**Background**

University and company research groups need a small wheeled base to carry their sensors, computers and loads while they test autonomous driving and indoor transport. They ask for a three-wheeled differential-drive rover base: two driven wheels with rotation feedback, and one that follows. Each customer names a track and a wheelbase. This order has a track of 480 mm.

We are a small firm that builds to single orders, about 60 a year. We have a general machine shop and an assembly and electronics bench. Suppliers nearby do castings, mouldings, sheet metal, welding, printing, coating, profiles and circuit boards.

**Goals**

- Carry 40 kg at 1.4 m/s.
- Give 2.4 N m at each driven wheel for starts and turns.
- Run from 12 V, with a rated draw of 132 W, for at least an hour at that draw.
- Let one person change the energy store with a single hex key.
- Let customers bolt on their own equipment with M5 screws, without drilling.
- Accept a stop button later, which must act without software.
- Allow another track or wheelbase without new tooling.

**Constraints**

- Overall, without load: at most 620 mm wide, 460 mm long and 195 mm high.
- Mass without load: at most 18 kg, so that one person can lift it.
- Use: dry rooms, 5 to 35 °C, smooth and level floors. It carries no people.
- A tyre may skid sideways at full load without damage to the drive. Take 0.8 as the friction.
- Works cost: at most 1,900 euros each at this volume.

The designer's answer:

**What the base must withstand**

The loaded base weighs 40 + 16.6 = 56.6 kg, or 555 N.

- Driving: rolling resistance, taken as 2%, is 11 N. Accelerating at 0.5 m/s² takes 28 N. At the wheels' 76 mm radius that is 39 × 0.076 / 2 = 1.5 N m each.
- Drive wheel: with the payload's centre right over the axle, each wheel carries (392 + 41 + 80) / 2 = about 257 N. The terms are payload, battery share and the rest of the base.
- Skid: 0.8 × 257 = 206 N at the floor, or 206 × 0.076 = 15.6 N m on the wheel. A tall or off-centre load can put both wheels' load on one as it slides: 0.8 × 513 = 410 N, or 31.2 N m.
- Follower: payload at the deck's rear edge and swivel turned forward give (392 × 215 + 83 × 140) / 262 = 366 N. All the remaining 80 N would make it 446 N.

**A frame that changes with the order**

1. *Slotted rails.* A folded or welded chassis needs new flats or a new jig for each track and wheelbase. Sawn 20 × 20 mm aluminium profile needs another saw length. Its slots also take the customer's M5 nuts, and it suits the cost aim. I use 6063-T6, bought anodised.

2. *A cross beam and a tail.* Four 414 mm rails form a beam 90 mm deep front to back and 127 mm high. Four 382 mm rails run back from it, 198 mm between centres. The beam's rails leave 50 mm between them, so the motors, 45 mm at their widest, lie inside with 2.5 mm each side. A 2 mm centre plate at each level ties the crossing rails. Three 3 mm X braces keep the frame square.

**Where 8.5 kg of battery goes**

3. *Lead-acid, 12 V, 26 Ah.* A lithium pack is lighter but dearer, and the mass limit doesn't require it. The cost aim decides.

4. *Behind the beam, between the rails.* The battery is 175 × 166 × 125 mm. On top of the beam it would reach 146 + 125 = 271 mm, far over the 195 mm limit. Between the long rails it has 178 mm, and the deck's top is at 168 mm. A 3 mm cradle hangs under the lower rails. Foam pads guide the battery, and two more under the deck clamp it.

5. *The caster behind the battery.* Under it, the stack would be 59 caster + 5 plate + 125 battery + 2 foam + 2 deck + 5 screw heads = 198 mm: too high. The swivel therefore stands 277 mm behind the axle. Its wheel sweeps a 36 mm radius, between the cradle 49.5 mm ahead and the tail rail 40 mm behind. The bought caster is 59 mm high, exactly the level of the lower rails' tops, so a flat 5 mm plate on those rails carries it. It is rated at 50 kg (490 N) against 446 N.

**Keeping wheel load off the gearhead**

6. *Separate bearings.* A wheel on the gearhead's shaft is the cheapest layout. But a 42 mm gearhead takes roughly 80 N sideways, an estimate to confirm with the supplier, and the wheel brings 257 N. Each wheel gets its own axle on two 6805 bearings, 15.5 mm between centres.

7. *Bearings inside the wheel.* The tyre's middle lies between the two bearings, so its load hardly tilts the axle. The skid governs, with both wheels' load on one: (31,200 + 513 × 14.5) / 15.5 = 2.5 kN on the inner bearing, against a static rating of 2.95 kN. With 10.5 mm between centres it would be 3.4 kN, so the wheel's core stands 5 mm out of the tyre and makes room. The 12 mm axle end sees (31,200 + 513 × 20) / 170 = 244 N/mm². 303 stainless steel can yield at about 200; C45 steel, quenched and tempered, holds 430.

8. *An Oldham coupling.* Two bearings plus a rigidly joined gearhead would fight over alignment. A steel dog, a bronze slider and slots in the hollow axle pass torque and float 0.3 mm across the axis.

9. *Hub outside.* The axle ends make the width 559 mm. The limit leaves room for this, and the hub's locking screws stay within reach.

**Torque and current**

10. *Gearmotor, 40 W, 32.5:1.* It gives 0.07 × 32.5 × 0.7 = 1.6 N m, rated at 1.5, against the 1.5 needed. At 8 A it gives 0.108 × 32.5 × 0.7 = 2.46 N m, against the 2.4 asked. Its 175 rpm is 1.4 m/s. An encoder is built in.

11. *Limits in hardware.* Comparators hold each motor to 8 A, so a 16 A main fuse covers both. A stop loop brakes the motors through gates that the controller can't override. A wire bridge closes the loop until a button is fitted.

12. *A cover over the boards.* The capacitors stand 6.6 mm above the deck, where a load or a loose tool could reach them. A 5 mm ABS sheet, bent down at front and back, stands over them on the long rails. Its 15 mm spacers keep it 6.4 mm clear of the capacitors; the whole payload on its middle would bend it by an estimated 3 mm. The gaps over the rails let out the boards' few watts.

**A tip in braking**

13. *Two glide feet.* At the 8 A limit the motors brake with up to 0.108 × 32.5 / 0.7 = 5.0 N m each, or 132 N at the floor. With the payload over the axle and the centre of mass 0.3 m up, that tips the base with 40 N m, against the battery's 12 N m. Two polyamide bars under the beam, 5 mm off the floor, reach 100 mm ahead of the axle. Once they bear the weight and rub, at an assumed 0.3, the tip is 0.3 × 555 × 0.3 = 50 N m. They hold 555 × 0.103 = 57 N m, with the tilt and the battery counted. Feet that ended at 70 mm, behind the tyres' front, would hold only 36 N m.

**Making 60 a year**

- Rails and posts: sawn; the cross rails' ends are tapped M5.
- Centre plates, braces, caster plate, inner discs: laser-cut, tapped where needed.
- End plates: laser-cut, then bored and tapped in one set-up, because the bore locates the drive.
- Deck, cradle, switch panel: laser-cut and bent; the cradle's strap groove is milled.
- Gearhead mounts, axle housings, axles, hubs, outer discs, dogs: turned, then drilled or milled. Bearing seats are cut in one chucking, and the hubs' keyways are broached.
- Sliders: milled from phosphor bronze.
- Glide feet: milled from polyamide bar.
- Board cover: ABS sheet, cut, drilled and bent hot.
- Wheel cores: turned from phenolic laminate.
- Tyres: natural rubber moulded on the core. This is the only mould, and it serves every track and wheelbase.
- Pads: cut from foam sheet.
- Boards: FR4, made and populated outside.
- Bought: gearmotors, caster, battery, bearings, brackets, slot nuts, switch, fuses, connectors.

**Leads**

Battery plus passes the fuse and a switch in the open tail, then runs forward with minus in a covered rail slot to the driver board over the beam. The encoders' leads and the right motor's drop through the upper centre plate's window; the left motor's plug hangs in it. The battery's leads hang in loops behind it and lay back for a change.

**Assembly and service**

1. Build the lower frame with the cradle, glide feet, caster plate, wired switch panel and caster.
2. Add the posts, then the upper frame, built aside.
3. Build each drive on the bench, so the coupling's set screws are tightened in the open. Push it into the beam and screw its end plate to the rails.
4. Fit boards, leads and braces, then wheels, slot covers and the boards' cover.
5. Lower the battery by its strap, connect it, and screw down the deck.

For a battery change, remove the payload, four deck screws and two terminal screws. All six are M5 and take a 4 mm key.

**Check against the brief**

- Track 480 mm: met.
- Width, length, height: met, at 559, 437 and 191 mm against 620, 460 and 195. The screw heads on the boards' cover are the highest point.
- Mass 18 kg: estimated at 16.6 kg; to be weighed.
- Dry rooms, 5 to 35 °C: not shown. The heat of motors and boards at 35 °C and the battery's hour at 5 °C are to be tested.
- Payload 40 kg: bearings, axle and caster hold it. Deck sag is to be tested: a soft, spread load presses the 2 mm sheet onto the battery's pads.
- 1.4 m/s and 2.4 N m: to be tested loaded. The sums give 1.39 m/s and 2.46 N m, so there is next to no margin. The rated torque has almost no margin at 0.5 m/s².
- 12 V, 132 W: the motors' rated 2 × 5.5 A already make 132 W, and the boards' few watts come on top; to be tested. The controller holds each motor's lasting current to 5.2 A, about 1.5 N m: 2 × 5.2 × 12 = 125 W.
- One hour: 26 / 11 = 2.4 h nominal. Lead-acid gives perhaps two thirds of that at this rate; to be tested.
- Single hex key: met. One person: not with a 40 kg payload in one piece; can the buyer's loads come off in parts?
- M5 equipment: met, in the upper rails' free slots.
- Stop without software: provided; to be tested.
- Other track or wheelbase: met by saw lengths within this layout; leads and any changed plates follow without tooling.
- Skid: with both wheels' load on one, the inner bearing sees 2.5 of its 2.95 kN; to be tested. With the payload over the axle, it comes to that with the centre of mass 0.24 / 0.8 = 0.3 m up. With a higher one, the base tips over sideways before it slides. A payload over the deck's middle puts the centre of mass (392 × 131 + 83 × 140) / 555 = 113 mm behind the axle. There the wheels and the caster leave only 240 × (277 - 113) / 277 = 142 mm to each side, so the base tips from 0.142 / 0.8 = 0.18 m up. That stays open: how high do the centres of the buyer's loads lie? If the whole comes out higher than this, side supports near the tail have to be worked out.
- Outer disc in that skid: not met yet. It passes 31.2 + 513 × 0.0215 = 42 N m of tilt to the hub. At 3 mm thick it sees an estimated 220 to 250 N/mm² there, and its aluminium can yield at about 240. A thicker disc has to be worked out.
- Cost: not costed; quotes and shop hours must be added up against the 1,900 euros before release. Sawn rails, laser-cut plates, the lead-acid battery and the bought caster and gearmotors serve it.

Weak spots, the first two of which I accept:

- The 40 mm caster wheel suits smooth floors only. From rest, 63 N of push against 250 N on the caster climbs about 0.6 mm.
- There is no parking brake and no suspension.
- The boards' cover stands 23 mm above the deck, screw heads included. A load reaching over it needs 30 mm spacers, as the bare rails lie 2 mm below the deck's top. Small metal parts can still get in by its air gaps, so a mesh has to be added there; the boards' temperature under it is to be tested.
- A payload centred over the axle leaves little but the battery, 83 × 0.14 = 12 N m, to hold the tail down in braking. Its centre belongs over the deck. The glide feet catch the tip with a centre of mass up to about 0.33 m high; to be tested, as a floor with more grip lowers that.

I hold the release for a thicker outer disc and the mesh at the boards' cover, neither of which the model that follows has yet, for the cost sum, and for the buyer's answers about the loads' height and parts. If they can't come off in parts, a way to the battery under a fixed payload has to be worked out; the model that follows doesn't have one.

design.py (build123d, millimetres) builds the pieces and their assembly, and ends with product, the parts list, where each made piece names the folder of its shop programs. Its other words: bodies: what moves as one, the first standing still; joins: how the copies of a body hold; joints: a tree, each at 0 in the pose drawn; couples: gears, screws, belts and cables; rolls: how it runs on the floor; cables: drawn only; order: each copy with the way it comes from, and how far; show: about six seconds of the product at work; along: threaded on before the wire is fixed; carries: the load of its use; yearly: how many are made in a year; spec: the ratings, loads, sizes and flows of such a product; drives: what moves each axis; tools: tool points with their payload; unit: two parts of one bought reducer or screw. Part 1 of 2:

FILE: design.py
"""Three-wheel differential-drive rover base on a frame of slotted aluminium rails.

x runs along the axle, y toward the tail, z up; the origin is on the floor under the middle of the axle.
"""

import math

from build123d import *


# ---------------------------------------------------------------- main sizes
TRACK = 480
WHEELBASE = 277
HALF_WIDTH = 279.5
WHEEL_D, WHEEL_W = 152, 30
AXLE_Z = WHEEL_D / 2
WHEEL_ANGLE = 37.5  # the hub's key, from the tailward level
STAGE = 5.7  # each of the gearhead's two planetary stages: 32.5 in all

# ---------------------------------------------------------------- slotted profile 20 x 20, slot 6, for M5 slot nuts
RAIL = 20
SLOT_W, SLOT_LIP, SLOT_ROOM, SLOT_DEPTH = 6, 2, 12, 6
RAIL_BORE, RAIL_CORNER, RAIL_EDGE = 4.2, 1, 0.4
RAIL_THREAD = 14
NUT_L, NUT_W, NUT_NECK, NUT_TOP, NUT_BOTTOM = 13, 8.3, 5.8, 0.3, 4.7
NUT_HOLE, NUT_BALL_D, NUT_BALL_X = 4.5, 3, 5.8  # the hole from the near end, the sprung ball from the hole

# ---------------------------------------------------------------- sheet and plate
THIN, MEDIUM, THICK = 2, 3, 5
CORNER_R, BEND_R = 5, 2
BEND_OUT = BEND_R + THIN
M3_CLEAR, M4_CLEAR, M5_CLEAR = 3.4, 4.5, 5.5

# ---------------------------------------------------------------- frame
BEAM_L, BEAM_W, BEAM_H, BEAM_Z = 414, 90, 127, 17
BEAM_MID = BEAM_Z + BEAM_H / 2
CROSS_Y = (BEAM_W - RAIL) / 2
CROSS_PITCH = BEAM_H - RAIL
CROSS_Z = {"lower": BEAM_MID - CROSS_PITCH / 2, "upper": BEAM_MID + CROSS_PITCH / 2}
LONG_L, LONG_X = 382, 99
LONG_Z = {level: z + RAIL + THIN for level, z in CROSS_Z.items()}
TAIL_END = LONG_L - BEAM_W / 2
TAIL_Y = TAIL_END - RAIL / 2
TAIL_L = 2 * LONG_X - RAIL
POST_L = CROSS_PITCH - RAIL
POST_Z = LONG_Z["lower"] + RAIL / 2
BRACKET_LEG, BRACKET_TOE, BRACKET_FOOT, BRACKET_RIB, BRACKET_HOLE = 30, 3, 4.5, 2, 18
GLIDE_W, GLIDE_T, GLIDE_REACH, GLIDE_X, GLIDE_HEAD_D, GLIDE_ROUND = 40, 12, 100, 170, 10, 3  # they catch a tip in braking; the reach is from the axle

CENTRE_L, CENTRE_TAB_X = 244, 114
CENTRE_RAIL_Y = 12  # screws up into the long rails
WINDOW_L, WINDOW_W = 110, 55
LUG_W = 8  # under the driver's corners

BRACE_L, BRACE_BAND, BRACE_ANGLE, BRACE_FILLET = 178, 20, 36.5, 4
BRACE_PITCH = BRACE_L - RAIL
SIDE_BRACE_Y = 184

BAY_Y = 48  # outer face of the deck's flange
DECK_W, DECK_END = 2 * LONG_X + RAIL, 215
DECK_Z = LONG_Z["upper"] + RAIL / 2
DECK_SCREW_Y = (72, 192)
DECK_HOLE_D, DECK_HOLE_X, DECK_HOLE_Y, DECK_ODD_HOLE = 2.5, 95, (99, 169), (-104, 64)
DECK_EAR_R = 3
WALL_W = 166
STITCHES, STITCH_PITCH, STITCH_L, STITCH_W = 5, 29, 22, 4.4
STITCH_HOLE_D, STITCH_HOLE_X = 3, 75.5
BEND_K = 0.38

BATTERY_W, BATTERY_L, BATTERY_H = 175, 166, 125  # 12 V 26 Ah block
POLE_X, POLE_Y, POLE_DROP, POLE_H = 70, 71, 14, 2
PAD_W, PAD_GAP = 25, 2
WALL_PAD_H, WALL_PAD_T, WALL_PAD_X = 50, PAD_GAP, 40  # they fill the gap unsqueezed: the battery lifts with its own 83 N
TOP_PAD_L, TOP_PAD_T, TOP_PAD_X = 100, 3, 55  # soft foam, squeezed by a third: the deck clamps the battery with about 150 N
STRAP_W, STRAP_T, STRAP_SLACK = 25, 1, 20
STRAP_SLOT_W, STRAP_SLOT_REACH, STRAP_GROOVE = 30, 16, 1.2  # a slot in each bend, and a groove in the floor between them
CRADLE_T, CRADLE_BEND_R = MEDIUM, 3
CRADLE_Y, CRADLE_Z = BAY_Y + CRADLE_BEND_R + 0.5, LONG_Z["lower"] - RAIL / 2 - CRADLE_T
CRADLE_W, CRADLE_L, CRADLE_H, LEDGE_L = 212, BATTERY_L + 2 * (PAD_GAP + CRADLE_T), 74, 13
FLANGE_H = DECK_Z + THIN - CRADLE_Z - CRADLE_H  # the deck's flange stands on the ledge of the cradle's front wall, which so bears the payload too
CRADLE_SCREW_Y = (75, 135, 195)
BATTERY_Y = CRADLE_Y + CRADLE_L / 2
RECEIVER_X, RECEIVER_Z, RECEIVER_SIZE = -45, 90, (22, 30, 8)  # on the back of the cradle
COVER_L = 80  # slot covers over the leads

PANEL_W, PANEL_H, PANEL_FOOT, PANEL_T, PANEL_BEND_R = 96, 33, 21, MEDIUM, 3  # it faces out of the open tail, below any payload
PANEL_Y, PANEL_Z, PANEL_ROW = TAIL_END - PANEL_FOOT, POST_Z + THICK, 19.5
SWITCH_X, FUSE_X, CHARGE_FUSE_X, JACK_X = -33, -7, 16, 37
FUSE_D, JACK_D, SWITCH_CUT = 12, 8, (19.8, 13)  # the switch's cut-out for a 3 mm panel
TAB_Y, SWITCH_DEPTH, FUSE_DEPTH, JACK_DEPTH = 3.5, 17, 30, 13  # their solder tabs

CASTER_D, CASTER_W, CASTER_TRAIL, CASTER_TOP, CASTER_HOLES, CASTER_SHEET = 40, 18, 15, 42, 32, 2
CASTER_BORE, CASTER_RING_D, CASTER_BEARING_D, CASTER_BEARING_W = 6, 10.2, 19, 6  # two 626-2Z in the wheel
CASTER_PLATE_W, WING_SPAN, WING_W, WING_Y, CASTER_TAIL_X = 100, 214, 24, 241, 35

# ---------------------------------------------------------------- drive; stations run outward along the axle
GEAR_D, GEAR_L, GEAR_FACE = 42, 39, 230
GEAR_PILOT_D, GEAR_PILOT_L, GEAR_PCD, GEAR_THREAD = 25, 2, 35, 6  # flange of a 42 mm planetary gearhead
SHAFT_D, SHAFT_L, SHAFT_FLAT, SHAFT_FLAT_L, SHAFT_CLIP_T = 8, 20, 7, 12, 1
SHAFT_END = GEAR_FACE + GEAR_PILOT_L + SHAFT_L
GEAR_BACK_L, GEAR_NOTCH_W = 7, 4.5  # the gearhead's rear flange, notched for its four tie screws
CAN_D, CAN_L, FLUX_D, FLUX_L, FLUX_GAP = 42.4, 66, 45, 34, 7
CAN_END = GEAR_FACE - GEAR_L - CAN_L
SEAM_ANGLE, TERMINAL_ANGLE = 33, 140
ENCODER_D, ENCODER_MOUNT_L, ENCODER_BOARD_T, ENCODER_CAP_L = 40, 7, 1.5, 6.5
BLOCK_SIZE, BLOCK_PITCH, BLOCK_ENTRY, BLOCK_ANGLE, BLOCK_R = (10.2, 7.6, 12.5), 5.08, 9, 35, 15  # the motor's terminal block, on the encoder's board
SIGNAL_ANGLE, SIGNAL_R = -55, 13  # the encoder's own socket
ENCODER_AT = CAN_END - ENCODER_MOUNT_L - ENCODER_BOARD_T
ROTOR_SHAFT_D, RING_D, PLANET_W = 5, 34, 7
SUN_D = RING_D / (STAGE - 1)
FIRST_CARRIER_AT, CARRIER_AT = 204, 215

PLATE_FACE = BEAM_L / 2 + THICK
MOUNT_PITCH = (47, 26)
SPIGOT_D, SPIGOT_L = FLUX_D + 1, 4.5  # the whole motor comes out through the end plate
MOUNT_D, MOUNT_FACE, GEAR_ROOM_D, CENTRING_L, M4_HEAD_D, RING_GAP_D = 61, 234, 42.3, 1.5, 9, 10
HOUSING_FLANGE_T, NOSE_D, NOSE_END, LIP_D = 3, 45, 259.3, 34
# A skid at 0.8 g with both wheels' 513 N on one puts 2.5 kN on the inner bearing, of its static rating of 2.95 kN.
BEARING_BORE, BEARING_D, BEARING_W = 25, 37, 7  # 6805
INNER_RING_D = 28.8  # balls and shields are drawn as part of the outer ring
BEARING_AT, END_FLOAT = (MOUNT_FACE + CENTRING_L, 251), 0.1
BEARING_SEAT_D, JOURNAL_D = BEARING_D + 0.01, BEARING_BORE + 0.01  # H7 for the standing rings, m5 for the turning ones
JOURNAL_END = BEARING_AT[1] + BEARING_W
COLLAR_D, NECK_D = 28, 14.8
AXLE_ROOM_D, AXLE_ROOM_END, AXLE_DRILL_D = 21, 249, 9  # the coupling lies inside the axle

# An Oldham coupling joins gearhead and axle: it passes torque only, and floats 0.3 every way across the axis.
DOG_D, DOG_L, DOG_FLATS, DOG_FLAT_L, DOG_EDGE = 14, 15, 11, 5.5, 0.3
DOG_AT = GEAR_FACE + GEAR_PILOT_L + SHAFT_CLIP_T
GRUB_AT, GRUB_L = SHAFT_END - SHAFT_FLAT_L + 4, 4  # the whole screw stands 2 clear of the flat's shoulder
SLIDER_T, SLIDER_FLOAT, SLIDER_PLAY, SLIDER_FLATS, SLIDER_FILLET = 5, 0.3, 0.05, 17, 1.6
SLIDER_AT = DOG_AT + (DOG_FLAT_L - SLIDER_T) / 2
TONGUE_W, TONGUE_SPAN, AXLE_SLOT_END = 5, 23.6, DOG_AT + DOG_FLAT_L

AXLE_END_D, FIT = 12, 0.02
KEY_W, KEY_L, KEY_SEAT, HUB_KEYWAY = 4, 10, 3.5, 7.8  # DIN 6885 for a 12 shaft; floors from the axis
HUB_D, HUB_L, HUB_PCD, HUB_HOLE_ANGLE = 26, 10, 21, 45
HUB_PILOT_D, KEY_NOTCH_W, KEY_NOTCH_AT = 15, 5, 6.5  # the hub's spigot centres the disc, whose notch passes over the key
DISC_D, BOLT_PCD, BOLTS = 100, 75, 8
CORE_STEP = 5  # the core stands out of the tyre, which makes room between the bearings
WHEEL_IN, WHEEL_OUT = (TRACK - WHEEL_W) / 2, (TRACK + WHEEL_W) / 2 + CORE_STEP
HUB_AT = WHEEL_OUT + MEDIUM
CORE_BORE, CORE_D, CORE_CROWN_D, CORE_SHOULDER, DISC_SPIGOT_L = 64, 96, 108, 4, 1.5
TYRE_EDGE, LEAD_IN = 1, 0.5

# ---------------------------------------------------------------- boards; places are from the driver's middle
BOARD_T, SPACER_H, BOARD_WASHER_T = 1.6, 2, 0.3
DRIVER_L, DRIVER_W, DRIVER_HOLES, BOARD_HOLE_D = 66, 56, (59, 47), 2.7
DRIVER_Z = LONG_Z["upper"] - RAIL / 2 + SPACER_H
COVER_RISE, COVER_FRONT, COVER_BACK, COVER_SCREW_Y = 15, 36, 15, 28  # the cover clears the driver's 25 high capacitors by 6.4
CONTROLLER_L, CONTROLLER_W, CONTROLLER_AT = 34, 38, (-17, -10)
STACK_PITCH, STACK_Y, STACK_SOCKET_H, STACK_HEADER_H = 26.4, -10.5, 11, 2.5
PIN_PITCH, PIN_W, PIN_HOLE_D, PIN_TAIL = 2.54, 0.64, 1, 3
STACK_AT = [(CONTROLLER_AT[0] + side * STACK_PITCH / 2, STACK_Y) for side in (-1, 1)]
CONTROLLER_Z = DRIVER_Z + BOARD_T + STACK_SOCKET_H + STACK_HEADER_H
ENCODERS_AT, OPTION_AT = (-29, 14.6), (29, 5.1)
MOTORS_AT = [(27.5, 14.9), (-2.5, 7)]  # the right motor's socket stands on the driver; the left one's hangs under it
POWER_AT, RECEIVER_PLUG_AT, STOP_AT = (-17, -19), (-29, 4), (16, -21.5)  # under the driver
VH_PITCH, POWER_PITCH, POWER_PIN_X = 3.96, 5.7, -3.7
POWER_SOCKET = (14, 8.4, 14.8, 24)  # Molex Mega-Fit, 2 poles: length, width, height, height with its plug
MOTOR_SOCKET = (9.8, 9.7, 11, 16.5)  # JST VH, 2 poles
OPTION_SOCKET = (7.4, 5.8, 7, 9.8)  # JST XH, 2 poles
STOP_SOCKET = (5.9, 4.5, 6, 8)  # JST PH, 2 poles
ENCODER_SOCKET = (9.9, 5, 6.5, 8.8)  # JST PHD, 8 poles
SIGNAL_SOCKET = (9.9, 4.5, 6, 8)  # JST PH, 4 poles
TIE_AT, TIE_WAY = Vector(-76, 33, 159), Vector(4, -3, 0)
MAIN_WIRE_D, MOTOR_WIRE_D, SIGNAL_WIRE_D, THIN_WIRE_D = 3, 2.6, 2.6, 1.6

FOOT = (Align.CENTER, Align.CENTER, Align.MIN)
HEAD = (Align.CENTER, Align.CENTER, Align.MAX)


def turned(outline):
    """The half section of a round piece, from (diameter, z) corners."""
    with BuildSketch(Plane.XZ) as section:
        Polygon(*[(d / 2, z) for d, z in outline], align=None)
    return section.sketch


def corners(sketch, where):
    return [v for v in sketch.vertices() if where(v.X, v.Y)]


# ================================================================ rails
def rail_section():
    face, neck, room = RAIL / 2, SLOT_W / 2, SLOT_ROOM / 2
    floor = face - SLOT_DEPTH
    half = [(floor, neck), (floor + room - neck, room), (face - SLOT_LIP, room), (face - SLOT_LIP, neck), (face, neck)]
    with BuildSketch() as section:
        RectangleRounded(RAIL, RAIL, RAIL_CORNER)
        with PolarLocations(0, 4):
            Polygon(*[(x, -y) for x, y in half], *half[::-1], align=None, mode=Mode.SUBTRACT)
        fillet(corners(section, lambda x, y: min(abs(x), abs(y)) < room + 0.1), RAIL_EDGE)
        Circle(RAIL_BORE / 2, mode=Mode.SUBTRACT)
    return section.sketch


def rail(length, tapped=False):
    with BuildPart() as part:
        extrude(rail_section(), amount=length)
        if tapped:
            with Locations(Plane.XY.offset(length), Plane.YX):
                Cylinder(5 / 2, RAIL_THREAD, align=HEAD, mode=Mode.SUBTRACT)
    return part.part


def make_cross_rail():
    return rail(BEAM_L, tapped=True)


def make_long_rail():
    return rail(LONG_L)


def make_tail_rail():
    return rail(TAIL_L)


def make_post():
    return rail(POST_L)


# ================================================================ plates
def end_plate_blank():
    """The origin is on the axle."""
    with BuildSketch() as blank:
        with Locations((0, BEAM_MID - AXLE_Z)):
            RectangleRounded(BEAM_W, BEAM_H, CORNER_R)
            with GridLocations(2 * CROSS_Y, CROSS_PITCH, 2, 2):
                Circle(M5_CLEAR / 2, mode=Mode.SUBTRACT)
    return blank.sketch


def make_end_plate():
    with BuildPart() as part:
        extrude(end_plate_blank(), amount=THICK)
        with Locations((0, 0, THICK)):
            CounterSinkHole(SPIGOT_D / 2, SPIGOT_D / 2 + LEAD_IN, counter_sink_angle=90)
            with mount_screws():
                Hole(4 / 2)
    return part.part


def centre_plate_blank():
    lug_in = DRIVER_HOLES[1] / 2 - LUG_W / 2
    with BuildSketch() as window:
        RectangleRounded(WINDOW_L, WINDOW_W, CORNER_R)
        with GridLocations(DRIVER_HOLES[0], 2 * (lug_in + LUG_W), 2, 2):
            SlotOverall(2 * LUG_W, LUG_W, rotation=90, mode=Mode.SUBTRACT)
    with BuildSketch() as blank:
        RectangleRounded(CENTRE_L, BEAM_W, CORNER_R)
        add(window.sketch, mode=Mode.SUBTRACT)
        for pitch in ((2 * CENTRE_TAB_X, 2 * CROSS_Y), (2 * LONG_X, 2 * CENTRE_RAIL_Y)):
            with GridLocations(*pitch, 2, 2):
                Circle(M5_CLEAR / 2, mode=Mode.SUBTRACT)
    return blank.sketch


def make_centre_plate():
    with BuildPart() as part:
        extrude(centre_plate_blank(), amount=THIN)
        with GridLocations(*DRIVER_HOLES, 2, 2):
            Hole(2 / 2)
    return part.part


def brace_blank():
    slope = math.tan(math.radians(BRACE_ANGLE))
    notch = BRACE_BAND / 2 / math.cos(math.radians(BRACE_ANGLE))
    notch_x = (BEAM_H / 2 - notch) / slope
    apex, upright = notch / slope, BRACE_L / 2 - BRACE_BAND
    rise = (upright - apex) * slope
    with BuildSketch() as blank:
        Rectangle(BRACE_L, BEAM_H)
        with PolarLocations(0, 2):
            Polygon((0, notch), (notch_x, BEAM_H / 2), (-notch_x, BEAM_H / 2), align=None, mode=Mode.SUBTRACT)
            Polygon((apex, 0), (upright, -rise), (upright, rise), align=None, mode=Mode.SUBTRACT)
        fillet(blank.vertices(), BRACE_FILLET)
        with GridLocations(BRACE_PITCH, CROSS_PITCH, 2, 2):
            Circle(M5_CLEAR / 2, mode=Mode.SUBTRACT)
    return blank.sketch


def make_x_brace():
    with BuildPart() as part:
        extrude(brace_blank(), amount=MEDIUM)
    return part.part


def caster_plate_blank():
    # The origin is on the swivel's axis
    front, back = WING_Y - WING_W / 2 - WHEELBASE, TAIL_END - WHEELBASE
    with BuildSketch() as blank:
        with Locations((0, front)):
            Rectangle(WING_SPAN, WING_W, align=(Align.CENTER, Align.MIN))
            Rectangle(CASTER_PLATE_W, back - front, align=(Align.CENTER, Align.MIN))
        fillet(blank.vertices(), CORNER_R)
        for side in (-1, 1):
            with Locations((side * LONG_X, WING_Y - WHEELBASE), (side * CASTER_TAIL_X, TAIL_Y - WHEELBASE)):
                Circle(M5_CLEAR / 2, mode=Mode.SUBTRACT)
    return blank.sketch


def make_caster_plate():
    with BuildPart() as part:
        extrude(caster_plate_blank(), amount=THICK)
        with GridLocations(CASTER_HOLES, CASTER_HOLES, 2, 2):
            Hole(4 / 2)
    return part.part


def make_glide_foot():
    # z = 0 lies against the beam's lower rails; y runs from the axle toward the tail
    with BuildPart() as part:
        with Locations((0, -GLIDE_REACH, 0)):
            Box(GLIDE_W, GLIDE_REACH + BEAM_W / 2, GLIDE_T, align=(Align.CENTER, Align.MIN, Align.MAX))
        fillet(part.edges().filter_by(Axis.X).group_by(Axis.Z)[0], GLIDE_ROUND)
        with GridLocations(0, 2 * CROSS_Y, 1, 2):
            Hole(M5_CLEAR / 2)
            with Locations((0, 0, -GLIDE_T)):  # the screws' heads lie clear of the floor
                Cylinder(GLIDE_HEAD_D / 2, GLIDE_T - THICK, align=FOOT, mode=Mode.SUBTRACT)
    return part.part


def bent_strip(middle, thickness, radius):
    """The side view (y, z) of a sheet that is bent square at each inner point of its middle line."""
    with BuildSketch(Plane.YZ) as side:
        with BuildLine() as line:
            FilletPolyline(*middle, radius=radius + thickness / 2)
        trace(line.line, line_width=thickness)
    return side.sketch


def deck_top():
    """The flat of the deck; y runs from the outer face of its flange."""
    length, ear = DECK_END - BAY_Y, WALL_W / 2 + THIN
    with BuildSketch() as top:
        with Locations((0, THIN)):
            Rectangle(DECK_W, length - THIN, align=(Align.CENTER, Align.MIN))
        fillet(corners(top, lambda x, y: y > length - 1), CORNER_R)
        fillet(corners(top, lambda x, y: y < BEND_OUT), DECK_EAR_R)
        Rectangle(2 * ear, 2 * BEND_OUT, mode=Mode.SUBTRACT)
        with Locations(*[(side * (ear - THIN / 2), BEND_OUT) for side in (-1, 1)]):
            SlotOverall(2 * THIN, THIN, rotation=90, mode=Mode.SUBTRACT)
        with Locations(*[(x, y - BAY_Y) for x in (-LONG_X, LONG_X) for y in DECK_SCREW_Y]):
            Circle(M5_CLEAR / 2, mode=Mode.SUBTRACT)
        small = [(x, y) for x in (-DECK_HOLE_X, 0, DECK_HOLE_X) for y in DECK_HOLE_Y] + [DECK_ODD_HOLE]
        with Locations(*[(x, y - BAY_Y) for x, y in small]):
            Circle(DECK_HOLE_D / 2, mode=Mode.SUBTRACT)
    return top.sketch


def stitch_cutter(length, width):
    """A round-ended slot of the flat as it lies in the deck's bend: a loft through its lengths across the bend."""
    with BuildPart() as cutter:
        for angle in range(-75, 76, 25):
            across, along = width / 2 * math.sin(math.radians(angle)), length - width + width * math.cos(math.radians(angle))
            turn = 45 + math.degrees(across / (BEND_R + BEND_K * THIN))
            with BuildSketch(Plane(Pos(0, BEND_OUT, -BEND_R) * Rot(turn + 90, 0, 0))):
                with Locations((0, BEND_R + THIN / 2)):
                    Rectangle(along, THIN + 1)
        loft(ruled=True)
    return cutter.part


def make_deck():
    with BuildPart() as part:
        extrude(deck_top(), amount=THIN)
        flange = bent_strip([(THIN / 2, THIN - FLANGE_H), (THIN / 2, THIN / 2), (2 * BEND_OUT, THIN / 2)], THIN, BEND_R)
        extrude(flange, amount=WALL_W / 2, both=True)
        with GridLocations(STITCH_PITCH, 0, STITCHES, 1):
            add(stitch_cutter(STITCH_L, STITCH_W), mode=Mode.SUBTRACT)
        with GridLocations(2 * STITCH_HOLE_X, 0, 2, 1):
            add(stitch_cutter(STITCH_HOLE_D, STITCH_HOLE_D), mode=Mode.SUBTRACT)
    return part.part


def cradle_floor():
    # y runs from the outer face of the front wall
    with BuildSketch() as floor:
        with Locations((0, CRADLE_L / 2)):
            RectangleRounded(CRADLE_W, CRADLE_L - 2 * (CRADLE_BEND_R + 2 * CRADLE_T), CORNER_R)
        with Locations(*[(x, y - CRADLE_Y) for x in (-LONG_X, LONG_X) for y in CRADLE_SCREW_Y]):
            Circle(M5_CLEAR / 2, mode=Mode.SUBTRACT)
    return floor.sketch


def strap_slots():
    # The strap's way through the cradle's two bends
    with BuildPart() as slots:
        with BuildSketch(Plane.XZ):
            RectangleRounded(STRAP_SLOT_W, 2 * STRAP_SLOT_REACH, CORNER_R)
        extrude(amount=-CRADLE_L)
        with BuildSketch(), Locations((0, 0), (0, CRADLE_L)):
            RectangleRounded(STRAP_SLOT_W, 2 * STRAP_SLOT_REACH, CORNER_R)
        extrude(amount=CRADLE_H, mode=Mode.INTERSECT)
    return slots.part


def make_battery_cradle():
    mid = CRADLE_T / 2
    with BuildPart() as part:
        extrude(cradle_floor(), amount=CRADLE_T)
        middle = [(-LEDGE_L, CRADLE_H - mid), (mid, CRADLE_H - mid), (mid, mid), (CRADLE_L - mid, mid), (CRADLE_L - mid, CRADLE_H)]
        extrude(bent_strip(middle, CRADLE_T, CRADLE_BEND_R), amount=WALL_W / 2, both=True)
        add(strap_slots(), mode=Mode.SUBTRACT)
        with Locations((0, CRADLE_L / 2, CRADLE_T)):
            Box(STRAP_SLOT_W, CRADLE_L, STRAP_GROOVE, align=HEAD, mode=Mode.SUBTRACT)
    return part.part


def panel_holes():
    with BuildSketch() as holes:
        with Locations((SWITCH_X, 0)):
            Rectangle(*SWITCH_CUT)
        for x, d in ((FUSE_X, FUSE_D), (CHARGE_FUSE_X, FUSE_D), (JACK_X, JACK_D)):
            with Locations((x, 0)):
                Circle((d + 0.3) / 2)
    return holes.sketch


def panel_foot_holes():
    with BuildSketch() as holes:
        with Locations((0, TAIL_Y - PANEL_Y)), GridLocations(2 * CASTER_TAIL_X, 0, 2, 1):
            Circle(M5_CLEAR / 2)
    return holes.sketch


def make_switch_panel():
    # y runs from the panel's face; its foot lies under the caster plate's two rear screws
    mid = PANEL_T / 2
    with BuildPart() as part:
        extrude(bent_strip([(-mid, PANEL_H), (-mid, mid), (PANEL_FOOT, mid)], PANEL_T, PANEL_BEND_R), amount=PANEL_W / 2, both=True)
        fillet(part.edges().filter_by(Axis.Z).group_by(Axis.Y)[-1] + part.edges().filter_by(Axis.Y).group_by(Axis.Z)[-1], CORNER_R)
        with BuildSketch(Plane.XZ):
            with Locations((0, PANEL_ROW)):
                add(panel_holes())
        extrude(amount=PANEL_T, mode=Mode.SUBTRACT)
        extrude(panel_foot_holes(), amount=PANEL_T, mode=Mode.SUBTRACT)
    return part.part


def make_board_cover():
    # z = 0 is the underside of its top, which stands on spacers; air passes over the rails at both sides
    mid = THICK / 2
    front, back = -BEAM_W / 2 - 0.5 - mid, BAY_Y - 1 - mid
    middle = [(front, THICK - COVER_FRONT), (front, mid), (back, mid), (back, THICK - COVER_BACK)]
    with BuildPart() as part:
        extrude(bent_strip(middle, THICK, THICK), amount=DECK_W / 2, both=True)
        with GridLocations(2 * LONG_X, 2 * COVER_SCREW_Y, 2, 2):
            Hole(M5_CLEAR / 2)
    return part.part


def make_wall_pad():
    # Its round upper end leads the battery in
    with BuildPart() as part:
        with BuildSketch():
            SlotOverall(WALL_PAD_H, PAD_W)
        extrude(amount=WALL_PAD_T)
    return part.part


def make_top_pad():
    # Self-adhesive, under the deck
    with BuildPart() as part:
        with BuildSketch():
            RectangleRounded(PAD_W, TOP_PAD_L, CORNER_R)
        extrude(amount=TOP_PAD_T)
    return part.part


# ================================================================ gearhead mount, axle housing, axle and coupling; z is the station along the axle
def mount_screws():
    return GridLocations(*MOUNT_PITCH, 2, 2)


def gear_screws():
    return PolarLocations(GEAR_PCD / 2, 4, 45)


def mount_outline():
    """Outside and inside, as (diameter, station) from the spigot's end to the ring that centres the axle housing."""
    start, end, spigot, centring, c = PLATE_FACE - SPIGOT_L, MOUNT_FACE + CENTRING_L, SPIGOT_D - FIT, BEARING_D - FIT, LEAD_IN
    outside = [(spigot - 0.6, start), (spigot, start + 0.3), (spigot, PLATE_FACE), (MOUNT_D - 2 * c, PLATE_FACE), (MOUNT_D, PLATE_FACE + c),
               (MOUNT_D, MOUNT_FACE - c), (MOUNT_D - 2 * c, MOUNT_FACE), (centring, MOUNT_FACE), (centring, end - 0.3), (centring - 0.6, end)]
    inside = [(GEAR_ROOM_D + 0.6, start), (GEAR_ROOM_D, start + 0.3), (GEAR_ROOM_D, GEAR_FACE), (GEAR_PILOT_D + 2 * c, GEAR_FACE), (GEAR_PILOT_D, GEAR_FACE + c),
              (GEAR_PILOT_D, MOUNT_FACE), (LIP_D, MOUNT_FACE), (LIP_D, end)]
    return outside, inside


def make_gearhead_mount():
    # A cup that holds the gearhead inside the wheel; its ring shuts the bearings in
    outside, inside = mount_outline()
    with BuildPart() as part:
        revolve(turned(outside + inside[::-1]), Axis.Z)
        with Locations((0, 0, MOUNT_FACE)), mount_screws():
            Hole(M4_CLEAR / 2)
        with Locations((0, 0, MOUNT_FACE)), gear_screws():
            Cylinder(RING_GAP_D / 2, CENTRING_L, align=FOOT, mode=Mode.SUBTRACT)
            CounterSinkHole(M4_CLEAR / 2, M4_HEAD_D / 2, MOUNT_FACE - GEAR_FACE, counter_sink_angle=90)
    return part.part


def housing_outline():
    """Outside and inside, as (diameter, station) from the flange to the nose."""
    step, floor, c = MOUNT_FACE + HOUSING_FLANGE_T, JOURNAL_END + END_FLOAT, LEAD_IN
    outside = [(MOUNT_D - 2 * c, MOUNT_FACE), (MOUNT_D, MOUNT_FACE + c), (MOUNT_D, step), (NOSE_D, step), (NOSE_D, NOSE_END - c), (NOSE_D - 2 * c, NOSE_END)]
    inside = [(BEARING_SEAT_D + 0.6, MOUNT_FACE), (BEARING_SEAT_D, MOUNT_FACE + 0.3), (BEARING_SEAT_D, floor), (LIP_D, floor), (LIP_D, NOSE_END)]
    return outside, inside


def make_axle_housing():
    # Carries both wheel bearings in one bore, inside the wheel
    outside, inside = housing_outline()
    with BuildPart() as part:
        revolve(turned(outside + inside[::-1]), Axis.Z)
        with Locations((0, 0, MOUNT_FACE)), mount_screws():
            Hole(M4_CLEAR / 2)
    return part.part


def axle_outline():
    """Outside and inside, as (diameter, station) from the motor's end."""
    start, end_d, c = BEARING_AT[0], AXLE_END_D - FIT, LEAD_IN
    outside = [(JOURNAL_D - 0.6, start), (JOURNAL_D, start + 0.3), (JOURNAL_D, start + BEARING_W), (COLLAR_D, start + BEARING_W),
               (COLLAR_D, BEARING_AT[1]), (JOURNAL_D, BEARING_AT[1]), (JOURNAL_D, JOURNAL_END - c), (JOURNAL_D - 2 * c, JOURNAL_END),
               (NECK_D, JOURNAL_END), (NECK_D, WHEEL_OUT), (end_d, WHEEL_OUT), (end_d, HALF_WIDTH - c), (end_d - 2 * c, HALF_WIDTH)]
    floor, point = SHAFT_END + 0.5, AXLE_DRILL_D / 2 * math.tan(math.radians(20))
    inside = [(AXLE_ROOM_D + 0.6, start), (AXLE_ROOM_D, start + 0.3), (AXLE_ROOM_D, AXLE_ROOM_END), (AXLE_DRILL_D, AXLE_ROOM_END), (AXLE_DRILL_D, floor), (0, floor + point)]
    return outside, inside


def make_axle():
    outside, inside = axle_outline()
    with BuildPart() as part:
        revolve(turned(outside + [(0, HALF_WIDTH)] + inside[::-1]), Axis.Z)
        with BuildSketch(Plane.YZ.offset(KEY_SEAT)):
            with Locations((0, HALF_WIDTH)):
                SlotOverall(2 * (HALF_WIDTH - HUB_AT - LEAD_IN), KEY_W, rotation=90)
        extrude(amount=KEY_W, mode=Mode.SUBTRACT)
        with Locations((0, 0, AXLE_SLOT_END)):  # for the slider's tongues
            Box(COLLAR_D, TONGUE_W, DOG_FLAT_L, align=HEAD, mode=Mode.SUBTRACT)
    return part.part


def make_coupling_dog():
    # Sits on the gearhead's shaft, against its clip; its flats drive the slider
    with BuildPart() as part:
        Cylinder(DOG_D / 2, DOG_L, align=FOOT)
        Hole(SHAFT_D / 2)
        chamfer(part.edges().filter_by(GeomType.CIRCLE), DOG_EDGE)
        with PolarLocations(DOG_FLATS / 2, 2):
            Box(DOG_D, DOG_D, DOG_FLAT_L, align=(Align.MIN, Align.CENTER, Align.MIN), mode=Mode.SUBTRACT)
        for way in ((1, 0, 0), (0, 1, 0)):  # one set screw on the shaft's flat, one square to it
            with Locations(Plane((0, 0, GRUB_AT - DOG_AT), z_dir=way)):
                Cylinder(4 / 2, DOG_D, align=FOOT, mode=Mode.SUBTRACT)
    return part.part


def slider_section():
    with BuildSketch() as window:
        Circle(DOG_D / 2 + SLIDER_FLOAT + 0.2)
        Rectangle(DOG_FLATS + SLIDER_PLAY, AXLE_ROOM_D, mode=Mode.INTERSECT)
        fillet(corners(window, lambda x, y: abs(y) > 1), SLIDER_FILLET)
    with BuildSketch() as section:
        Circle(AXLE_ROOM_D / 2 - SLIDER_FLOAT)
        Rectangle(SLIDER_FLATS, AXLE_ROOM_D, mode=Mode.INTERSECT)
        RectangleRounded(TONGUE_SPAN, TONGUE_W - SLIDER_PLAY, 0.5)
        fillet(corners(section, lambda x, y: abs(x) < AXLE_ROOM_D / 2 and abs(y) < TONGUE_W / 2), SLIDER_FILLET)
        add(window.sketch, mode=Mode.SUBTRACT)
    return section.sketch


def make_coupling_slider():
    # Greased; it slides along y on the dog's flats, and along x in the axle's slots
    with BuildPart() as part:
        extrude(slider_section(), amount=SLIDER_T)
    return part.part


# ================================================================ wheel
def bolt_circle():
    return PolarLocations(BOLT_PCD / 2, BOLTS, 180 / BOLTS)


def hub_circle():
    return PolarLocations(HUB_PCD / 2, 4, HUB_HOLE_ANGLE)


def hub_outline():
    """As (diameter, z) from the spigot's end, which stops on the axle's shoulder; z = 0 bears on the disc."""
    spigot, c = HUB_PILOT_D - FIT, LEAD_IN
    return [(spigot - 0.6, -MEDIUM), (spigot, 0.3 - MEDIUM), (spigot, 0), (HUB_D - 2 * c, 0), (HUB_D, c), (HUB_D, HUB_L - c), (HUB_D - 2 * c, HUB_L)]


def make_hub():
    bore = [(AXLE_END_D + 2 * LEAD_IN, HUB_L), (AXLE_END_D, HUB_L - LEAD_IN), (AXLE_END_D, 0.3 - MEDIUM), (AXLE_END_D + 0.6, -MEDIUM)]
    with BuildPart() as part:
        revolve(turned(hub_outline() + bore), Axis.Z)
        Box(HUB_KEYWAY, KEY_W, 2 * HUB_L, align=(Align.MIN, Align.CENTER, Align.CENTER), mode=Mode.SUBTRACT)
        with hub_circle():
            Hole(3 / 2)
        for way in ((1, 0, 0), (0, 1, 0)):
            with Locations(Plane((0, 0, HUB_L / 2), z_dir=way)):
                Cylinder(4 / 2, HUB_D, align=FOOT, mode=Mode.SUBTRACT)
    return part.part


def outer_disc_outline():
    """Outside and inside, as (diameter, z) from the spigot that centres the core."""
    spigot, recess, c = CORE_BORE - 0.1, CORE_BORE - 8, 0.3
    outside = [(spigot - 2 * c, -DISC_SPIGOT_L), (spigot, c - DISC_SPIGOT_L), (spigot, 0), (DISC_D, 0), (DISC_D, MEDIUM - c), (DISC_D - 2 * c, MEDIUM)]
    inside = [(recess, -DISC_SPIGOT_L), (recess - 2 * DISC_SPIGOT_L, 0), (HUB_PILOT_D, 0), (HUB_PILOT_D, MEDIUM - c), (HUB_PILOT_D + 2 * c, MEDIUM)]
    return outside, inside


def make_outer_disc():
    outside, inside = outer_disc_outline()
    with BuildPart() as part:
        revolve(turned(outside + inside[::-1]), Axis.Z)
        with bolt_circle():
            Hole(M5_CLEAR / 2)
        with hub_circle():
            Hole(M3_CLEAR / 2)
        with BuildSketch():
            SlotCenterPoint((KEY_NOTCH_AT / 2, 0), (KEY_NOTCH_AT, 0), KEY_NOTCH_W)
        extrude(amount=MEDIUM, mode=Mode.SUBTRACT)
    return part.part


def inner_disc_blank():
    with BuildSketch() as blank:
        Circle(DISC_D / 2)
        Circle(CORE_BORE / 2, mode=Mode.SUBTRACT)
    return blank.sketch


def make_inner_disc():
    with BuildPart() as part:
        extrude(inner_disc_blank(), amount=MEDIUM)
        with bolt_circle():
            Hole(5 / 2)  # tapped; a thin nut jams each bolt
    return part.part


def core_rim():
    # The crowned rim that keys the tyre, from z = 0 upward
    low, high = CORE_SHOULDER, WHEEL_W - CORE_SHOULDER
    return [(CORE_D, 0), (CORE_CROWN_D, low + 2), (CORE_CROWN_D, high - 2), (CORE_D, WHEEL_W)]


def make_wheel_core():
    c, end = LEAD_IN, WHEEL_W + CORE_STEP
    with BuildPart() as part:
        revolve(turned(core_rim() + [(DISC_D, WHEEL_W), (DISC_D, end), (CORE_BORE + 2 * c, end), (CORE_BORE, end - c), (CORE_BORE, c), (CORE_BORE + 2 * c, 0)]), Axis.Z)
        with bolt_circle():
            Hole(M5_CLEAR / 2)
    return part.part


def make_tyre():
    with BuildPart() as part:
        revolve(turned([(WHEEL_D, 0), (WHEEL_D, WHEEL_W)] + core_rim()[::-1]), Axis.Z)
        fillet(part.edges().filter_by(GeomType.CIRCLE).group_by(SortBy.RADIUS)[-1], TYRE_EDGE)
    return part.part


# ================================================================ circuit boards, bare
def stack_pins():
    return GridLocations(PIN_PITCH, PIN_PITCH, 2, 7)


def make_driver_board():
    with BuildPart() as part:
        Box(DRIVER_L, DRIVER_W, BOARD_T, align=FOOT)
        with GridLocations(*DRIVER_HOLES, 2, 2):
            Hole(BOARD_HOLE_D / 2)
        with Locations(*STACK_AT), stack_pins():
            Hole(PIN_HOLE_D / 2)
        for place in MOTOR_PLUGS:  # pins and peg of a JST VH header
            with Locations(station(-DRIVER_Z) * place):
                with Locations((0, 0.35)), GridLocations(VH_PITCH, 0, 2, 1):
                    Cylinder(1.7 / 2, 4 * BOARD_T, mode=Mode.SUBTRACT)
                with Locations((-VH_PITCH / 2 - 1.5, 3.75)):
                    Cylinder(1.4 / 2, 4 * BOARD_T, mode=Mode.SUBTRACT)
        with Locations(station(-DRIVER_Z) * POWER):  # pins and peg of the Mega-Fit header
            with Locations((POWER_PIN_X, 0), (POWER_PIN_X + POWER_PITCH, 0), (4.8, 3.5)):
                Cylinder(1.8 / 2, 4 * BOARD_T, mode=Mode.SUBTRACT)
    return part.part


def make_controller_board():
    with BuildPart() as part:
        Box(CONTROLLER_L, CONTROLLER_W, BOARD_T, align=FOOT)
        with Locations(*[Vector(at) - Vector(CONTROLLER_AT) for at in STACK_AT]), stack_pins():
            Hole(PIN_HOLE_D / 2)
    return part.part


# ================================================================ bought gearmotor; z is the station along the axle
def make_gearhead():
    # Its bore is the ring gear of both stages; all gears are drawn at their pitch circles
    back, pilot = GEAR_FACE - GEAR_L, GEAR_FACE + GEAR_PILOT_L
    seam = back + GEAR_BACK_L
    with BuildPart() as part:
        revolve(turned([(GEAR_D - 1, back), (GEAR_D, back + 0.5), (GEAR_D, seam - 0.3), (GEAR_D - 0.8, seam), (GEAR_D, seam + 0.3),
                        (GEAR_D, GEAR_FACE - 0.5), (GEAR_D - 1, GEAR_FACE), (GEAR_PILOT_D - 0.05, GEAR_FACE), (GEAR_PILOT_D - 0.05, pilot),
                        (SHAFT_D + 0.04, pilot), (SHAFT_D + 0.04, CARRIER_AT + 6.2), (RING_D, CARRIER_AT + 6.2), (RING_D, back + 5), (13, back + 5), (13, back)]), Axis.Z)
        with Locations((0, 0, GEAR_FACE)), gear_screws():
            Hole(4 / 2, GEAR_THREAD)
        with Locations((0, 0, back)), PolarLocations(GEAR_D / 2 - 2, 4, 45):  # notches, and the tie screws' heads in them
            Cylinder(GEAR_NOTCH_W / 2, GEAR_BACK_L - 2, align=FOOT, mode=Mode.SUBTRACT)
            Box(GEAR_NOTCH_W, GEAR_NOTCH_W, GEAR_BACK_L - 2, align=(Align.MIN, Align.CENTER, Align.MIN), mode=Mode.SUBTRACT)
            with Locations((0, 0, GEAR_BACK_L - 2)):
                Cylinder(3.8 / 2, 2, align=HEAD)
    return part.part


def make_motor_can():
    """Drawn can with its flux ring, vents, two magnets and the bearings at both ends."""
    front, bore = CAN_END + CAN_L, ROTOR_SHAFT_D + 0.04
    flux = front - FLUX_GAP - FLUX_L
    with BuildPart() as part:
        revolve(turned([(bore, CAN_END), (CAN_D, CAN_END), (CAN_D, front - 1.5), (CAN_D - 3, front), (bore, front), (bore, front - 4),
                        (CAN_D - 3, front - 4), (CAN_D - 3, CAN_END + 4), (bore, CAN_END + 4)]), Axis.Z)
        with BuildSketch(Plane.XY.offset(flux)):
            Circle(FLUX_D / 2)
            Circle(CAN_D / 2, mode=Mode.SUBTRACT)
            Rectangle(FLUX_D, 3, rotation=SEAM_ANGLE, align=(Align.MIN, Align.CENTER), mode=Mode.SUBTRACT)
        extrude(amount=FLUX_L)
        with BuildSketch(Plane.XY.offset(flux)):  # magnets
            Circle(CAN_D / 2 - 1)
            Circle(29 / 2, mode=Mode.SUBTRACT)
            Rectangle(CAN_D, 10, mode=Mode.SUBTRACT)
        extrude(amount=FLUX_L)
        with PolarLocations(CAN_D / 2, 4, 70):
            with Locations((0, 0, front - 4.5)):
                Box(1.6, 3, 1.5, mode=Mode.SUBTRACT)
        with PolarLocations(CAN_D / 2, 2, SEAM_ANGLE):
            with Locations((0, 0, CAN_END + 2)):
                Box(2.4, 7, 4, mode=Mode.SUBTRACT)
    return part.part


def make_motor_rotor():
    # Encoder magnet, commutator, wound armature and sun pinion on one shaft
    flux, pinion_end = CAN_END + CAN_L - FLUX_GAP - FLUX_L, FIRST_CARRIER_AT - 0.3
    with BuildPart() as part:
        for d, start, end in ((ROTOR_SHAFT_D, ENCODER_AT - 4.5, pinion_end), (16, ENCODER_AT - 4.5, ENCODER_AT - 1), (11, CAN_END + 4.2, flux - 6),
                              (23, flux - 6, flux + FLUX_L + 2.8), (28, flux, flux + FLUX_L), (SUN_D, FIRST_CARRIER_AT - PLANET_W, pinion_end)):
            with Locations((0, 0, start)):
                Cylinder(d / 2, end - start, align=FOOT)
    return part.part


def carrier(at, thickness):
    # A plate with its three planets on their pins
    orbit, planet_d = (RING_D + SUN_D) / 4, (RING_D - SUN_D) / 2 - 0.2
    with BuildPart() as part:
        with Locations((0, 0, at)):
            Cylinder(RING_D / 2 - 1, thickness, align=FOOT)
            with PolarLocations(orbit, 3):
                Cylinder(4 / 2, PLANET_W, align=HEAD)
                with Locations((0, 0, -PLANET_W)):
                    Cylinder(planet_d / 2, PLANET_W - 0.3, align=FOOT)
    return part.part


def make_first_carrier():
    # Carries the second stage's sun
    with BuildPart() as part:
        add(carrier(FIRST_CARRIER_AT, 3.5))
        with Locations((0, 0, FIRST_CARRIER_AT)):
            Cylinder(SUN_D / 2, CARRIER_AT - FIRST_CARRIER_AT - 0.3, align=FOOT)
    return part.part


def make_output_shaft():
    # Last planet carrier with the flatted shaft and its clip
    pilot = GEAR_FACE + GEAR_PILOT_L
    with BuildPart() as part:
        add(carrier(CARRIER_AT, 6))
        for d, start, length in ((SHAFT_D - FIT, CARRIER_AT, SHAFT_END - CARRIER_AT), (13, pilot + 0.1, SHAFT_CLIP_T - 0.1)):
            with Locations((0, 0, start)):
                Cylinder(d / 2, length, align=FOOT)
        chamfer(part.edges().group_by(Axis.Z)[-1], LEAD_IN)
        with Locations((SHAFT_FLAT - SHAFT_D / 2, 0, SHAFT_END)):
            Box(SHAFT_D, SHAFT_D, SHAFT_FLAT_L, align=(Align.MIN, Align.CENTER, Align.MAX), mode=Mode.SUBTRACT)
    return part.part


def make_encoder_mount():
    with BuildPart() as part:
        Cylinder(ENCODER_D / 2, ENCODER_MOUNT_L, align=FOOT)
        Hole(ENCODER_D / 2 - 3)
    return part.part


def make_encoder_board():
    with BuildPart() as part:
        Cylinder(ENCODER_D / 2, ENCODER_BOARD_T, align=FOOT)
        Hole(ROTOR_SHAFT_D)
    return part.part


def on_encoder(angle, radius):
    """A place on the back of the encoder's board, looking away from the motor."""
    return Rot(0, 0, angle) * Pos(0, radius) * Rot(180, 0, 0)


def make_encoder_cap():
    with BuildPart() as part:
        Cylinder(ENCODER_D / 2 - 0.5, ENCODER_CAP_L, align=HEAD)
        fillet(part.edges().group_by(Axis.Z)[0], 1)
        Cylinder(ENCODER_D / 2 - 2, ENCODER_CAP_L - 1.2, align=HEAD, mode=Mode.SUBTRACT)
        with Locations(on_encoder(BLOCK_ANGLE, BLOCK_R + BLOCK_SIZE[1] / 2)):
            Box(BLOCK_SIZE[0], 2 * BLOCK_SIZE[1], ENCODER_CAP_L, align=FOOT, mode=Mode.SUBTRACT)
        with Locations(on_encoder(SIGNAL_ANGLE, SIGNAL_R)):
            Box(*SIGNAL_SOCKET[:2], ENCODER_CAP_L, align=FOOT, mode=Mode.SUBTRACT)
    return part.part


def make_motor_terminal_block():
    """Two screw terminals for 16 A and 1.5 mm2; 5 mm pours on the encoder's board join them to the motor's tabs."""
    length, width, height = BLOCK_SIZE
    with BuildPart() as part:
        Box(length, width, height, align=FOOT)
        with GridLocations(BLOCK_PITCH, 0, 2, 1):
            with Locations((0, 0, height)):
                Hole(3 / 2, 1)
            with Locations(Plane((0, -width / 2, BLOCK_ENTRY), z_dir=(0, -1, 0))):
                Hole(3.4 / 2, 1)
    return part.part


def make_encoder_connector():
    """The encoder's four signal cores only."""
    return socket(*SIGNAL_SOCKET)


def make_motor_terminal():
    """Soldered to the encoder's board."""
    with BuildPart() as part:
        Box(0.5, 4.8, 7, align=(Align.MIN, Align.CENTER, Align.MAX))
        with Locations(Plane.YZ.shift_origin((0, 0, -5))):
            Hole(0.9)
    return part.part


# ================================================================ bought caster; the origin is on the swivel's axis, at its top
def make_caster_top():
    with BuildPart() as part:
        with BuildSketch():
            RectangleRounded(CASTER_TOP, CASTER_TOP, CORNER_R)
            with GridLocations(CASTER_HOLES, CASTER_HOLES, 2, 2):
                Circle(M4_CLEAR / 2, mode=Mode.SUBTRACT)
        extrude(amount=-CASTER_SHEET)
        revolve(turned([(0, 0), (30, 0), (30, -6), (8, -6), (8, -10.2), (14, -10.2), (14, -12), (0, -12)]), Axis.Z)  # ball race and king pin
    return part.part


def make_caster_fork():
    drop, inside = POST_Z - CASTER_D / 2, CASTER_W / 2 + 0.3
    with BuildPart() as part:
        with BuildSketch(Plane.YZ.offset(inside)):
            with BuildLine():
                Polyline((CASTER_TRAIL - 6, -drop), (-12, -10), (12, -10), (CASTER_TRAIL + 6, -drop))
                ThreePointArc((CASTER_TRAIL + 6, -drop), (CASTER_TRAIL, -drop - 6), (CASTER_TRAIL - 6, -drop))
            make_face()
        extrude(amount=CASTER_SHEET)
        mirror(about=Plane.YZ)
        revolve(turned([(8.1, -6.05), (31, -6.05), (34, -7.5), (34, -10.1), (8.1, -10.1)]), Axis.Z)
        with Locations(Plane((0, CASTER_TRAIL, -drop), z_dir=(1, 0, 0))):
            Cylinder(CASTER_BORE / 2, 2 * (inside + CASTER_SHEET + 0.6))  # riveted axle
            Cylinder(CASTER_BORE / 2 + 1, CASTER_W - 2 * CASTER_BEARING_W)  # spacer between the bearings
    return part.part


def make_caster_wheel():
    """A polyurethane tread on a core that holds two ball bearings."""
    with BuildPart() as part:
        Cylinder(CASTER_D / 2, CASTER_W)
        fillet(part.edges().filter_by(GeomType.CIRCLE), 3)
        Hole(CASTER_BEARING_D / 2 - 1.5)
        with Locations(Plane.XY.offset(CASTER_W / 2), Plane.YX.offset(CASTER_W / 2)):
            Hole(CASTER_BEARING_D / 2, CASTER_BEARING_W)
    return part.part


# ================================================================ bought electrics
def make_battery():
    # Its poles lie in wells at the rear corners
    with BuildPart() as part:
        with BuildSketch():
            RectangleRounded(BATTERY_W, BATTERY_L, CORNER_R)
        extrude(amount=BATTERY_H)
        with Locations(*[(x, POLE_Y, BATTERY_H) for x in (-POLE_X, POLE_X)]):
            Box(40, 32, POLE_DROP, align=HEAD, mode=Mode.SUBTRACT)
        with Locations(*[(x, POLE_Y, BATTERY_H - POLE_DROP + POLE_H) for x in (-POLE_X, POLE_X)]):
            add(pole_blank(), mode=Mode.SUBTRACT)
    return part.part


def make_battery_strap():
    # An endless webbing round the battery. Its slack hangs behind, and draws up into a handle 40 high
    back, top = BATTERY_L / 2, BATTERY_H
    loop = [(-back, 0), (back, 0), (back, CRADLE_H + 2), (back + STRAP_SLACK, CRADLE_H + 2), (back + STRAP_SLACK, top - STRAP_SLACK), (back, top), (-back, top)]
    with BuildPart() as part:
        with BuildSketch(Plane.YZ):
            Polygon(*loop, align=None)
            offset(amount=STRAP_T)
            Polygon(*loop, align=None, mode=Mode.SUBTRACT)
        extrude(amount=STRAP_W / 2, both=True)
    return part.part


def pole_blank():
    """A terminal insert; its collar lies in the battery's lid."""
    with BuildPart() as blank:
        revolve(turned([(0, 0), (12, 0), (12, -6), (15, -6), (15, -12), (0, -12)]), Axis.Z)
    return blank.part


def make_battery_pole():
    with BuildPart() as part:
        add(pole_blank())
        Hole(5 / 2, 9)
    return part.part


def make_ring_lug():
    with BuildPart() as part:
        Cylinder(9.5 / 2, 1, align=FOOT)
        Box(8, 4, 1, align=(Align.MIN, Align.CENTER, Align.MIN))
        with Locations((11, 0, 2.5)):
            Cylinder(2.5, 7, rotation=(0, 90, 0))
        Hole(5.3 / 2)
    return part.part

def make_pole_cap():
    with BuildPart() as part:
        revolve(turned([(0, 6.5), (10, 6.5), (12, 5), (12, 0), (8.25, 0), (8.25, 5), (0, 5)]), Axis.Z)
    return part.part


def make_main_switch():
    wing = SWITCH_CUT[0] / 2 - 0.05
    with BuildPart() as part:
        Box(15, 21, 2, align=FOOT)
        Box(12.7, 19, 11, align=HEAD)
        with BuildSketch(Plane.YZ):
            Polygon((-8, 2), (8, 2), (8, 5), (0, 3.2), (-8, 2.8), align=None)  # rocker
            for side in (-1, 1):
                barb = ((9, 0), (wing, 0), (wing, -PANEL_T), (wing + 0.6, -PANEL_T), (9.4, -9), (9, -9))
                Polygon(*[(side * y, z) for y, z in barb][::-side], align=None)
        extrude(amount=5, both=True)
        with Locations((0, -TAB_Y, 0), (0, TAB_Y, 0)):
            Box(4.8, 0.8, SWITCH_DEPTH, align=HEAD)
    return part.part


def make_fuse_holder():
    with BuildPart() as part:
        revolve(turned([(0, 11), (11, 11), (12, 10), (12, 3), (15, 3), (15, 0), (FUSE_D, 0), (FUSE_D, -10), (10.5, -10), (10.5, -24), (0, -24)]), Axis.Z)
        with Locations((0, -TAB_Y, 0), (0, TAB_Y, 0)):
            Box(4.8, 0.8, FUSE_DEPTH, align=HEAD)
    return part.part


def make_charging_jack():
    with BuildPart() as part:
        revolve(turned([(0, 1), (2.1, 1), (2.1, -7), (5.6, -7), (5.6, 2), (10, 2), (10, 0), (JACK_D, 0), (JACK_D, -8), (6.5, -8), (6.5, -JACK_DEPTH), (0, -JACK_DEPTH)]), Axis.Z)
    return part.part


def make_gamepad_receiver():
    with BuildPart() as part:
        Box(*RECEIVER_SIZE, align=FOOT)
        fillet(part.edges().filter_by(Axis.Z), 3)
    return part.part


def plug_section(length, width):
    with BuildSketch() as section:
        Rectangle(length - 1.6, width - 1.6)
        with Locations((0, width / 2 - 0.8)):
            Rectangle(2, 0.8)  # key
    return section.sketch


def socket(length, width, height, mated):
    with BuildPart() as part:
        Box(length, width, height, align=FOOT)
        with BuildSketch(Plane.XY.offset(2)):
            add(plug_section(length, width))
        extrude(amount=height, mode=Mode.SUBTRACT)
    return part.part


def plug(length, width, height, mated):
    with BuildPart() as part:
        with BuildSketch(Plane.XY.offset(2)):
            add(plug_section(length + FIT, width + FIT))
        extrude(amount=mated - 2)
    return part.part


def make_stack_socket():
    with BuildPart() as part:
        Box(2 * PIN_PITCH, 7 * PIN_PITCH, STACK_SOCKET_H, align=HEAD)
        with stack_pins():
            Box(PIN_W, PIN_W, STACK_SOCKET_H + PIN_TAIL, align=HEAD)
            Box(PIN_W - FIT, PIN_W - FIT, 7, align=HEAD, mode=Mode.SUBTRACT)
    return part.part


def make_stack_header():
    with BuildPart() as part:
        Box(2 * PIN_PITCH, 7 * PIN_PITCH, STACK_HEADER_H, align=FOOT)
        with stack_pins():
            Box(PIN_W, PIN_W, 6, align=HEAD)
            Box(PIN_W, PIN_W, STACK_HEADER_H + PIN_TAIL, align=FOOT)
    return part.part


def make_slot_cover():
    """The origin is on the rail's face; x runs along the slot."""
    leg = SLOT_W / 2 - 0.05
    half = [(4, 0.6), (4, 0), (leg, 0), (leg, -SLOT_LIP), (leg + 0.4, -SLOT_LIP), (leg - 0.2, -2.8), (leg - 0.7, -2.8), (leg - 0.7, 0)]
    with BuildPart() as part:
        with BuildSketch(Plane.YZ):
            Polygon(*[(-y, z) for y, z in half], *half[::-1], align=None)
        extrude(amount=COVER_L / 2, both=True)
    return part.part


def make_cable_tie():
    with BuildPart() as part:
        with BuildSketch():
            SlotOverall(2 * MAIN_WIRE_D + 2, MAIN_WIRE_D + 2)
            with Locations((2, 4)):
                Rectangle(4.5, 4)
            SlotOverall(2 * MAIN_WIRE_D + 0.3, MAIN_WIRE_D + 0.3, mode=Mode.SUBTRACT)
        extrude(amount=1.5, both=True)
    return part.part


# ================================================================ standard parts
CAP_HEADS = {2: (3.8, 1.5), 3: (5.5, 2.5), 4: (7, 3), 5: (8.5, 4)}  # ISO 4762: head diameter, key


def hex_socket(top, key, depth):
    with BuildSketch(Plane.XY.offset(top)) as mouth:
        RegularPolygon(key / 2, 6, major_radius=False)
    return extrude(mouth.sketch, amount=-depth, mode=Mode.PRIVATE)


def shank(d, length):
    return [(d, 0), (d, 0.12 * d - length), (0.76 * d, -length), (0, -length)]


def cap_screw(d, length):
    head, key = CAP_HEADS[d]
    with BuildPart() as part:
        revolve(turned([(0, d), (0.9 * head, d), (head, 0.9 * d), (head, 0)] + shank(d, length)), Axis.Z)
        add(hex_socket(d, key, 0.55 * d), mode=Mode.SUBTRACT)
    return part.part


def button_screw(d, length):
    with BuildPart() as part:
        revolve(turned([(0, 0.55 * d), (0.78 * d, 0.55 * d), (1.72 * d, 0.22 * d), (1.9 * d, 0.08 * d), (1.9 * d, 0)] + shank(d, length)), Axis.Z)
        add(hex_socket(0.55 * d, 0.625 * d, 0.35 * d), mode=Mode.SUBTRACT)
    return part.part


def countersunk_screw(d, length):
    with BuildPart() as part:
        revolve(turned([(0, 0), (2.24 * d, 0), (d, -0.62 * d)] + shank(d, length)[1:]), Axis.Z)
        add(hex_socket(0, 0.625 * d, 0.44 * d), mode=Mode.SUBTRACT)
    return part.part


def set_screw(d, length):
    with BuildPart() as part:
        revolve(turned([(0, 0)] + shank(d, length)), Axis.Z)
        add(hex_socket(0, d / 2, 0.39 * length), mode=Mode.SUBTRACT)
    return part.part


def thin_nut(d, flats):
    with BuildPart() as part:
        with BuildSketch():
            RegularPolygon(flats / 2, 6, major_radius=False)
            Circle(d / 2, mode=Mode.SUBTRACT)
        extrude(amount=d / 2)
    return part.part


def ring(outside, bore, height):
    with BuildPart() as part:
        Cylinder(outside / 2, height, align=FOOT)
        Hole(bore / 2)
    return part.part
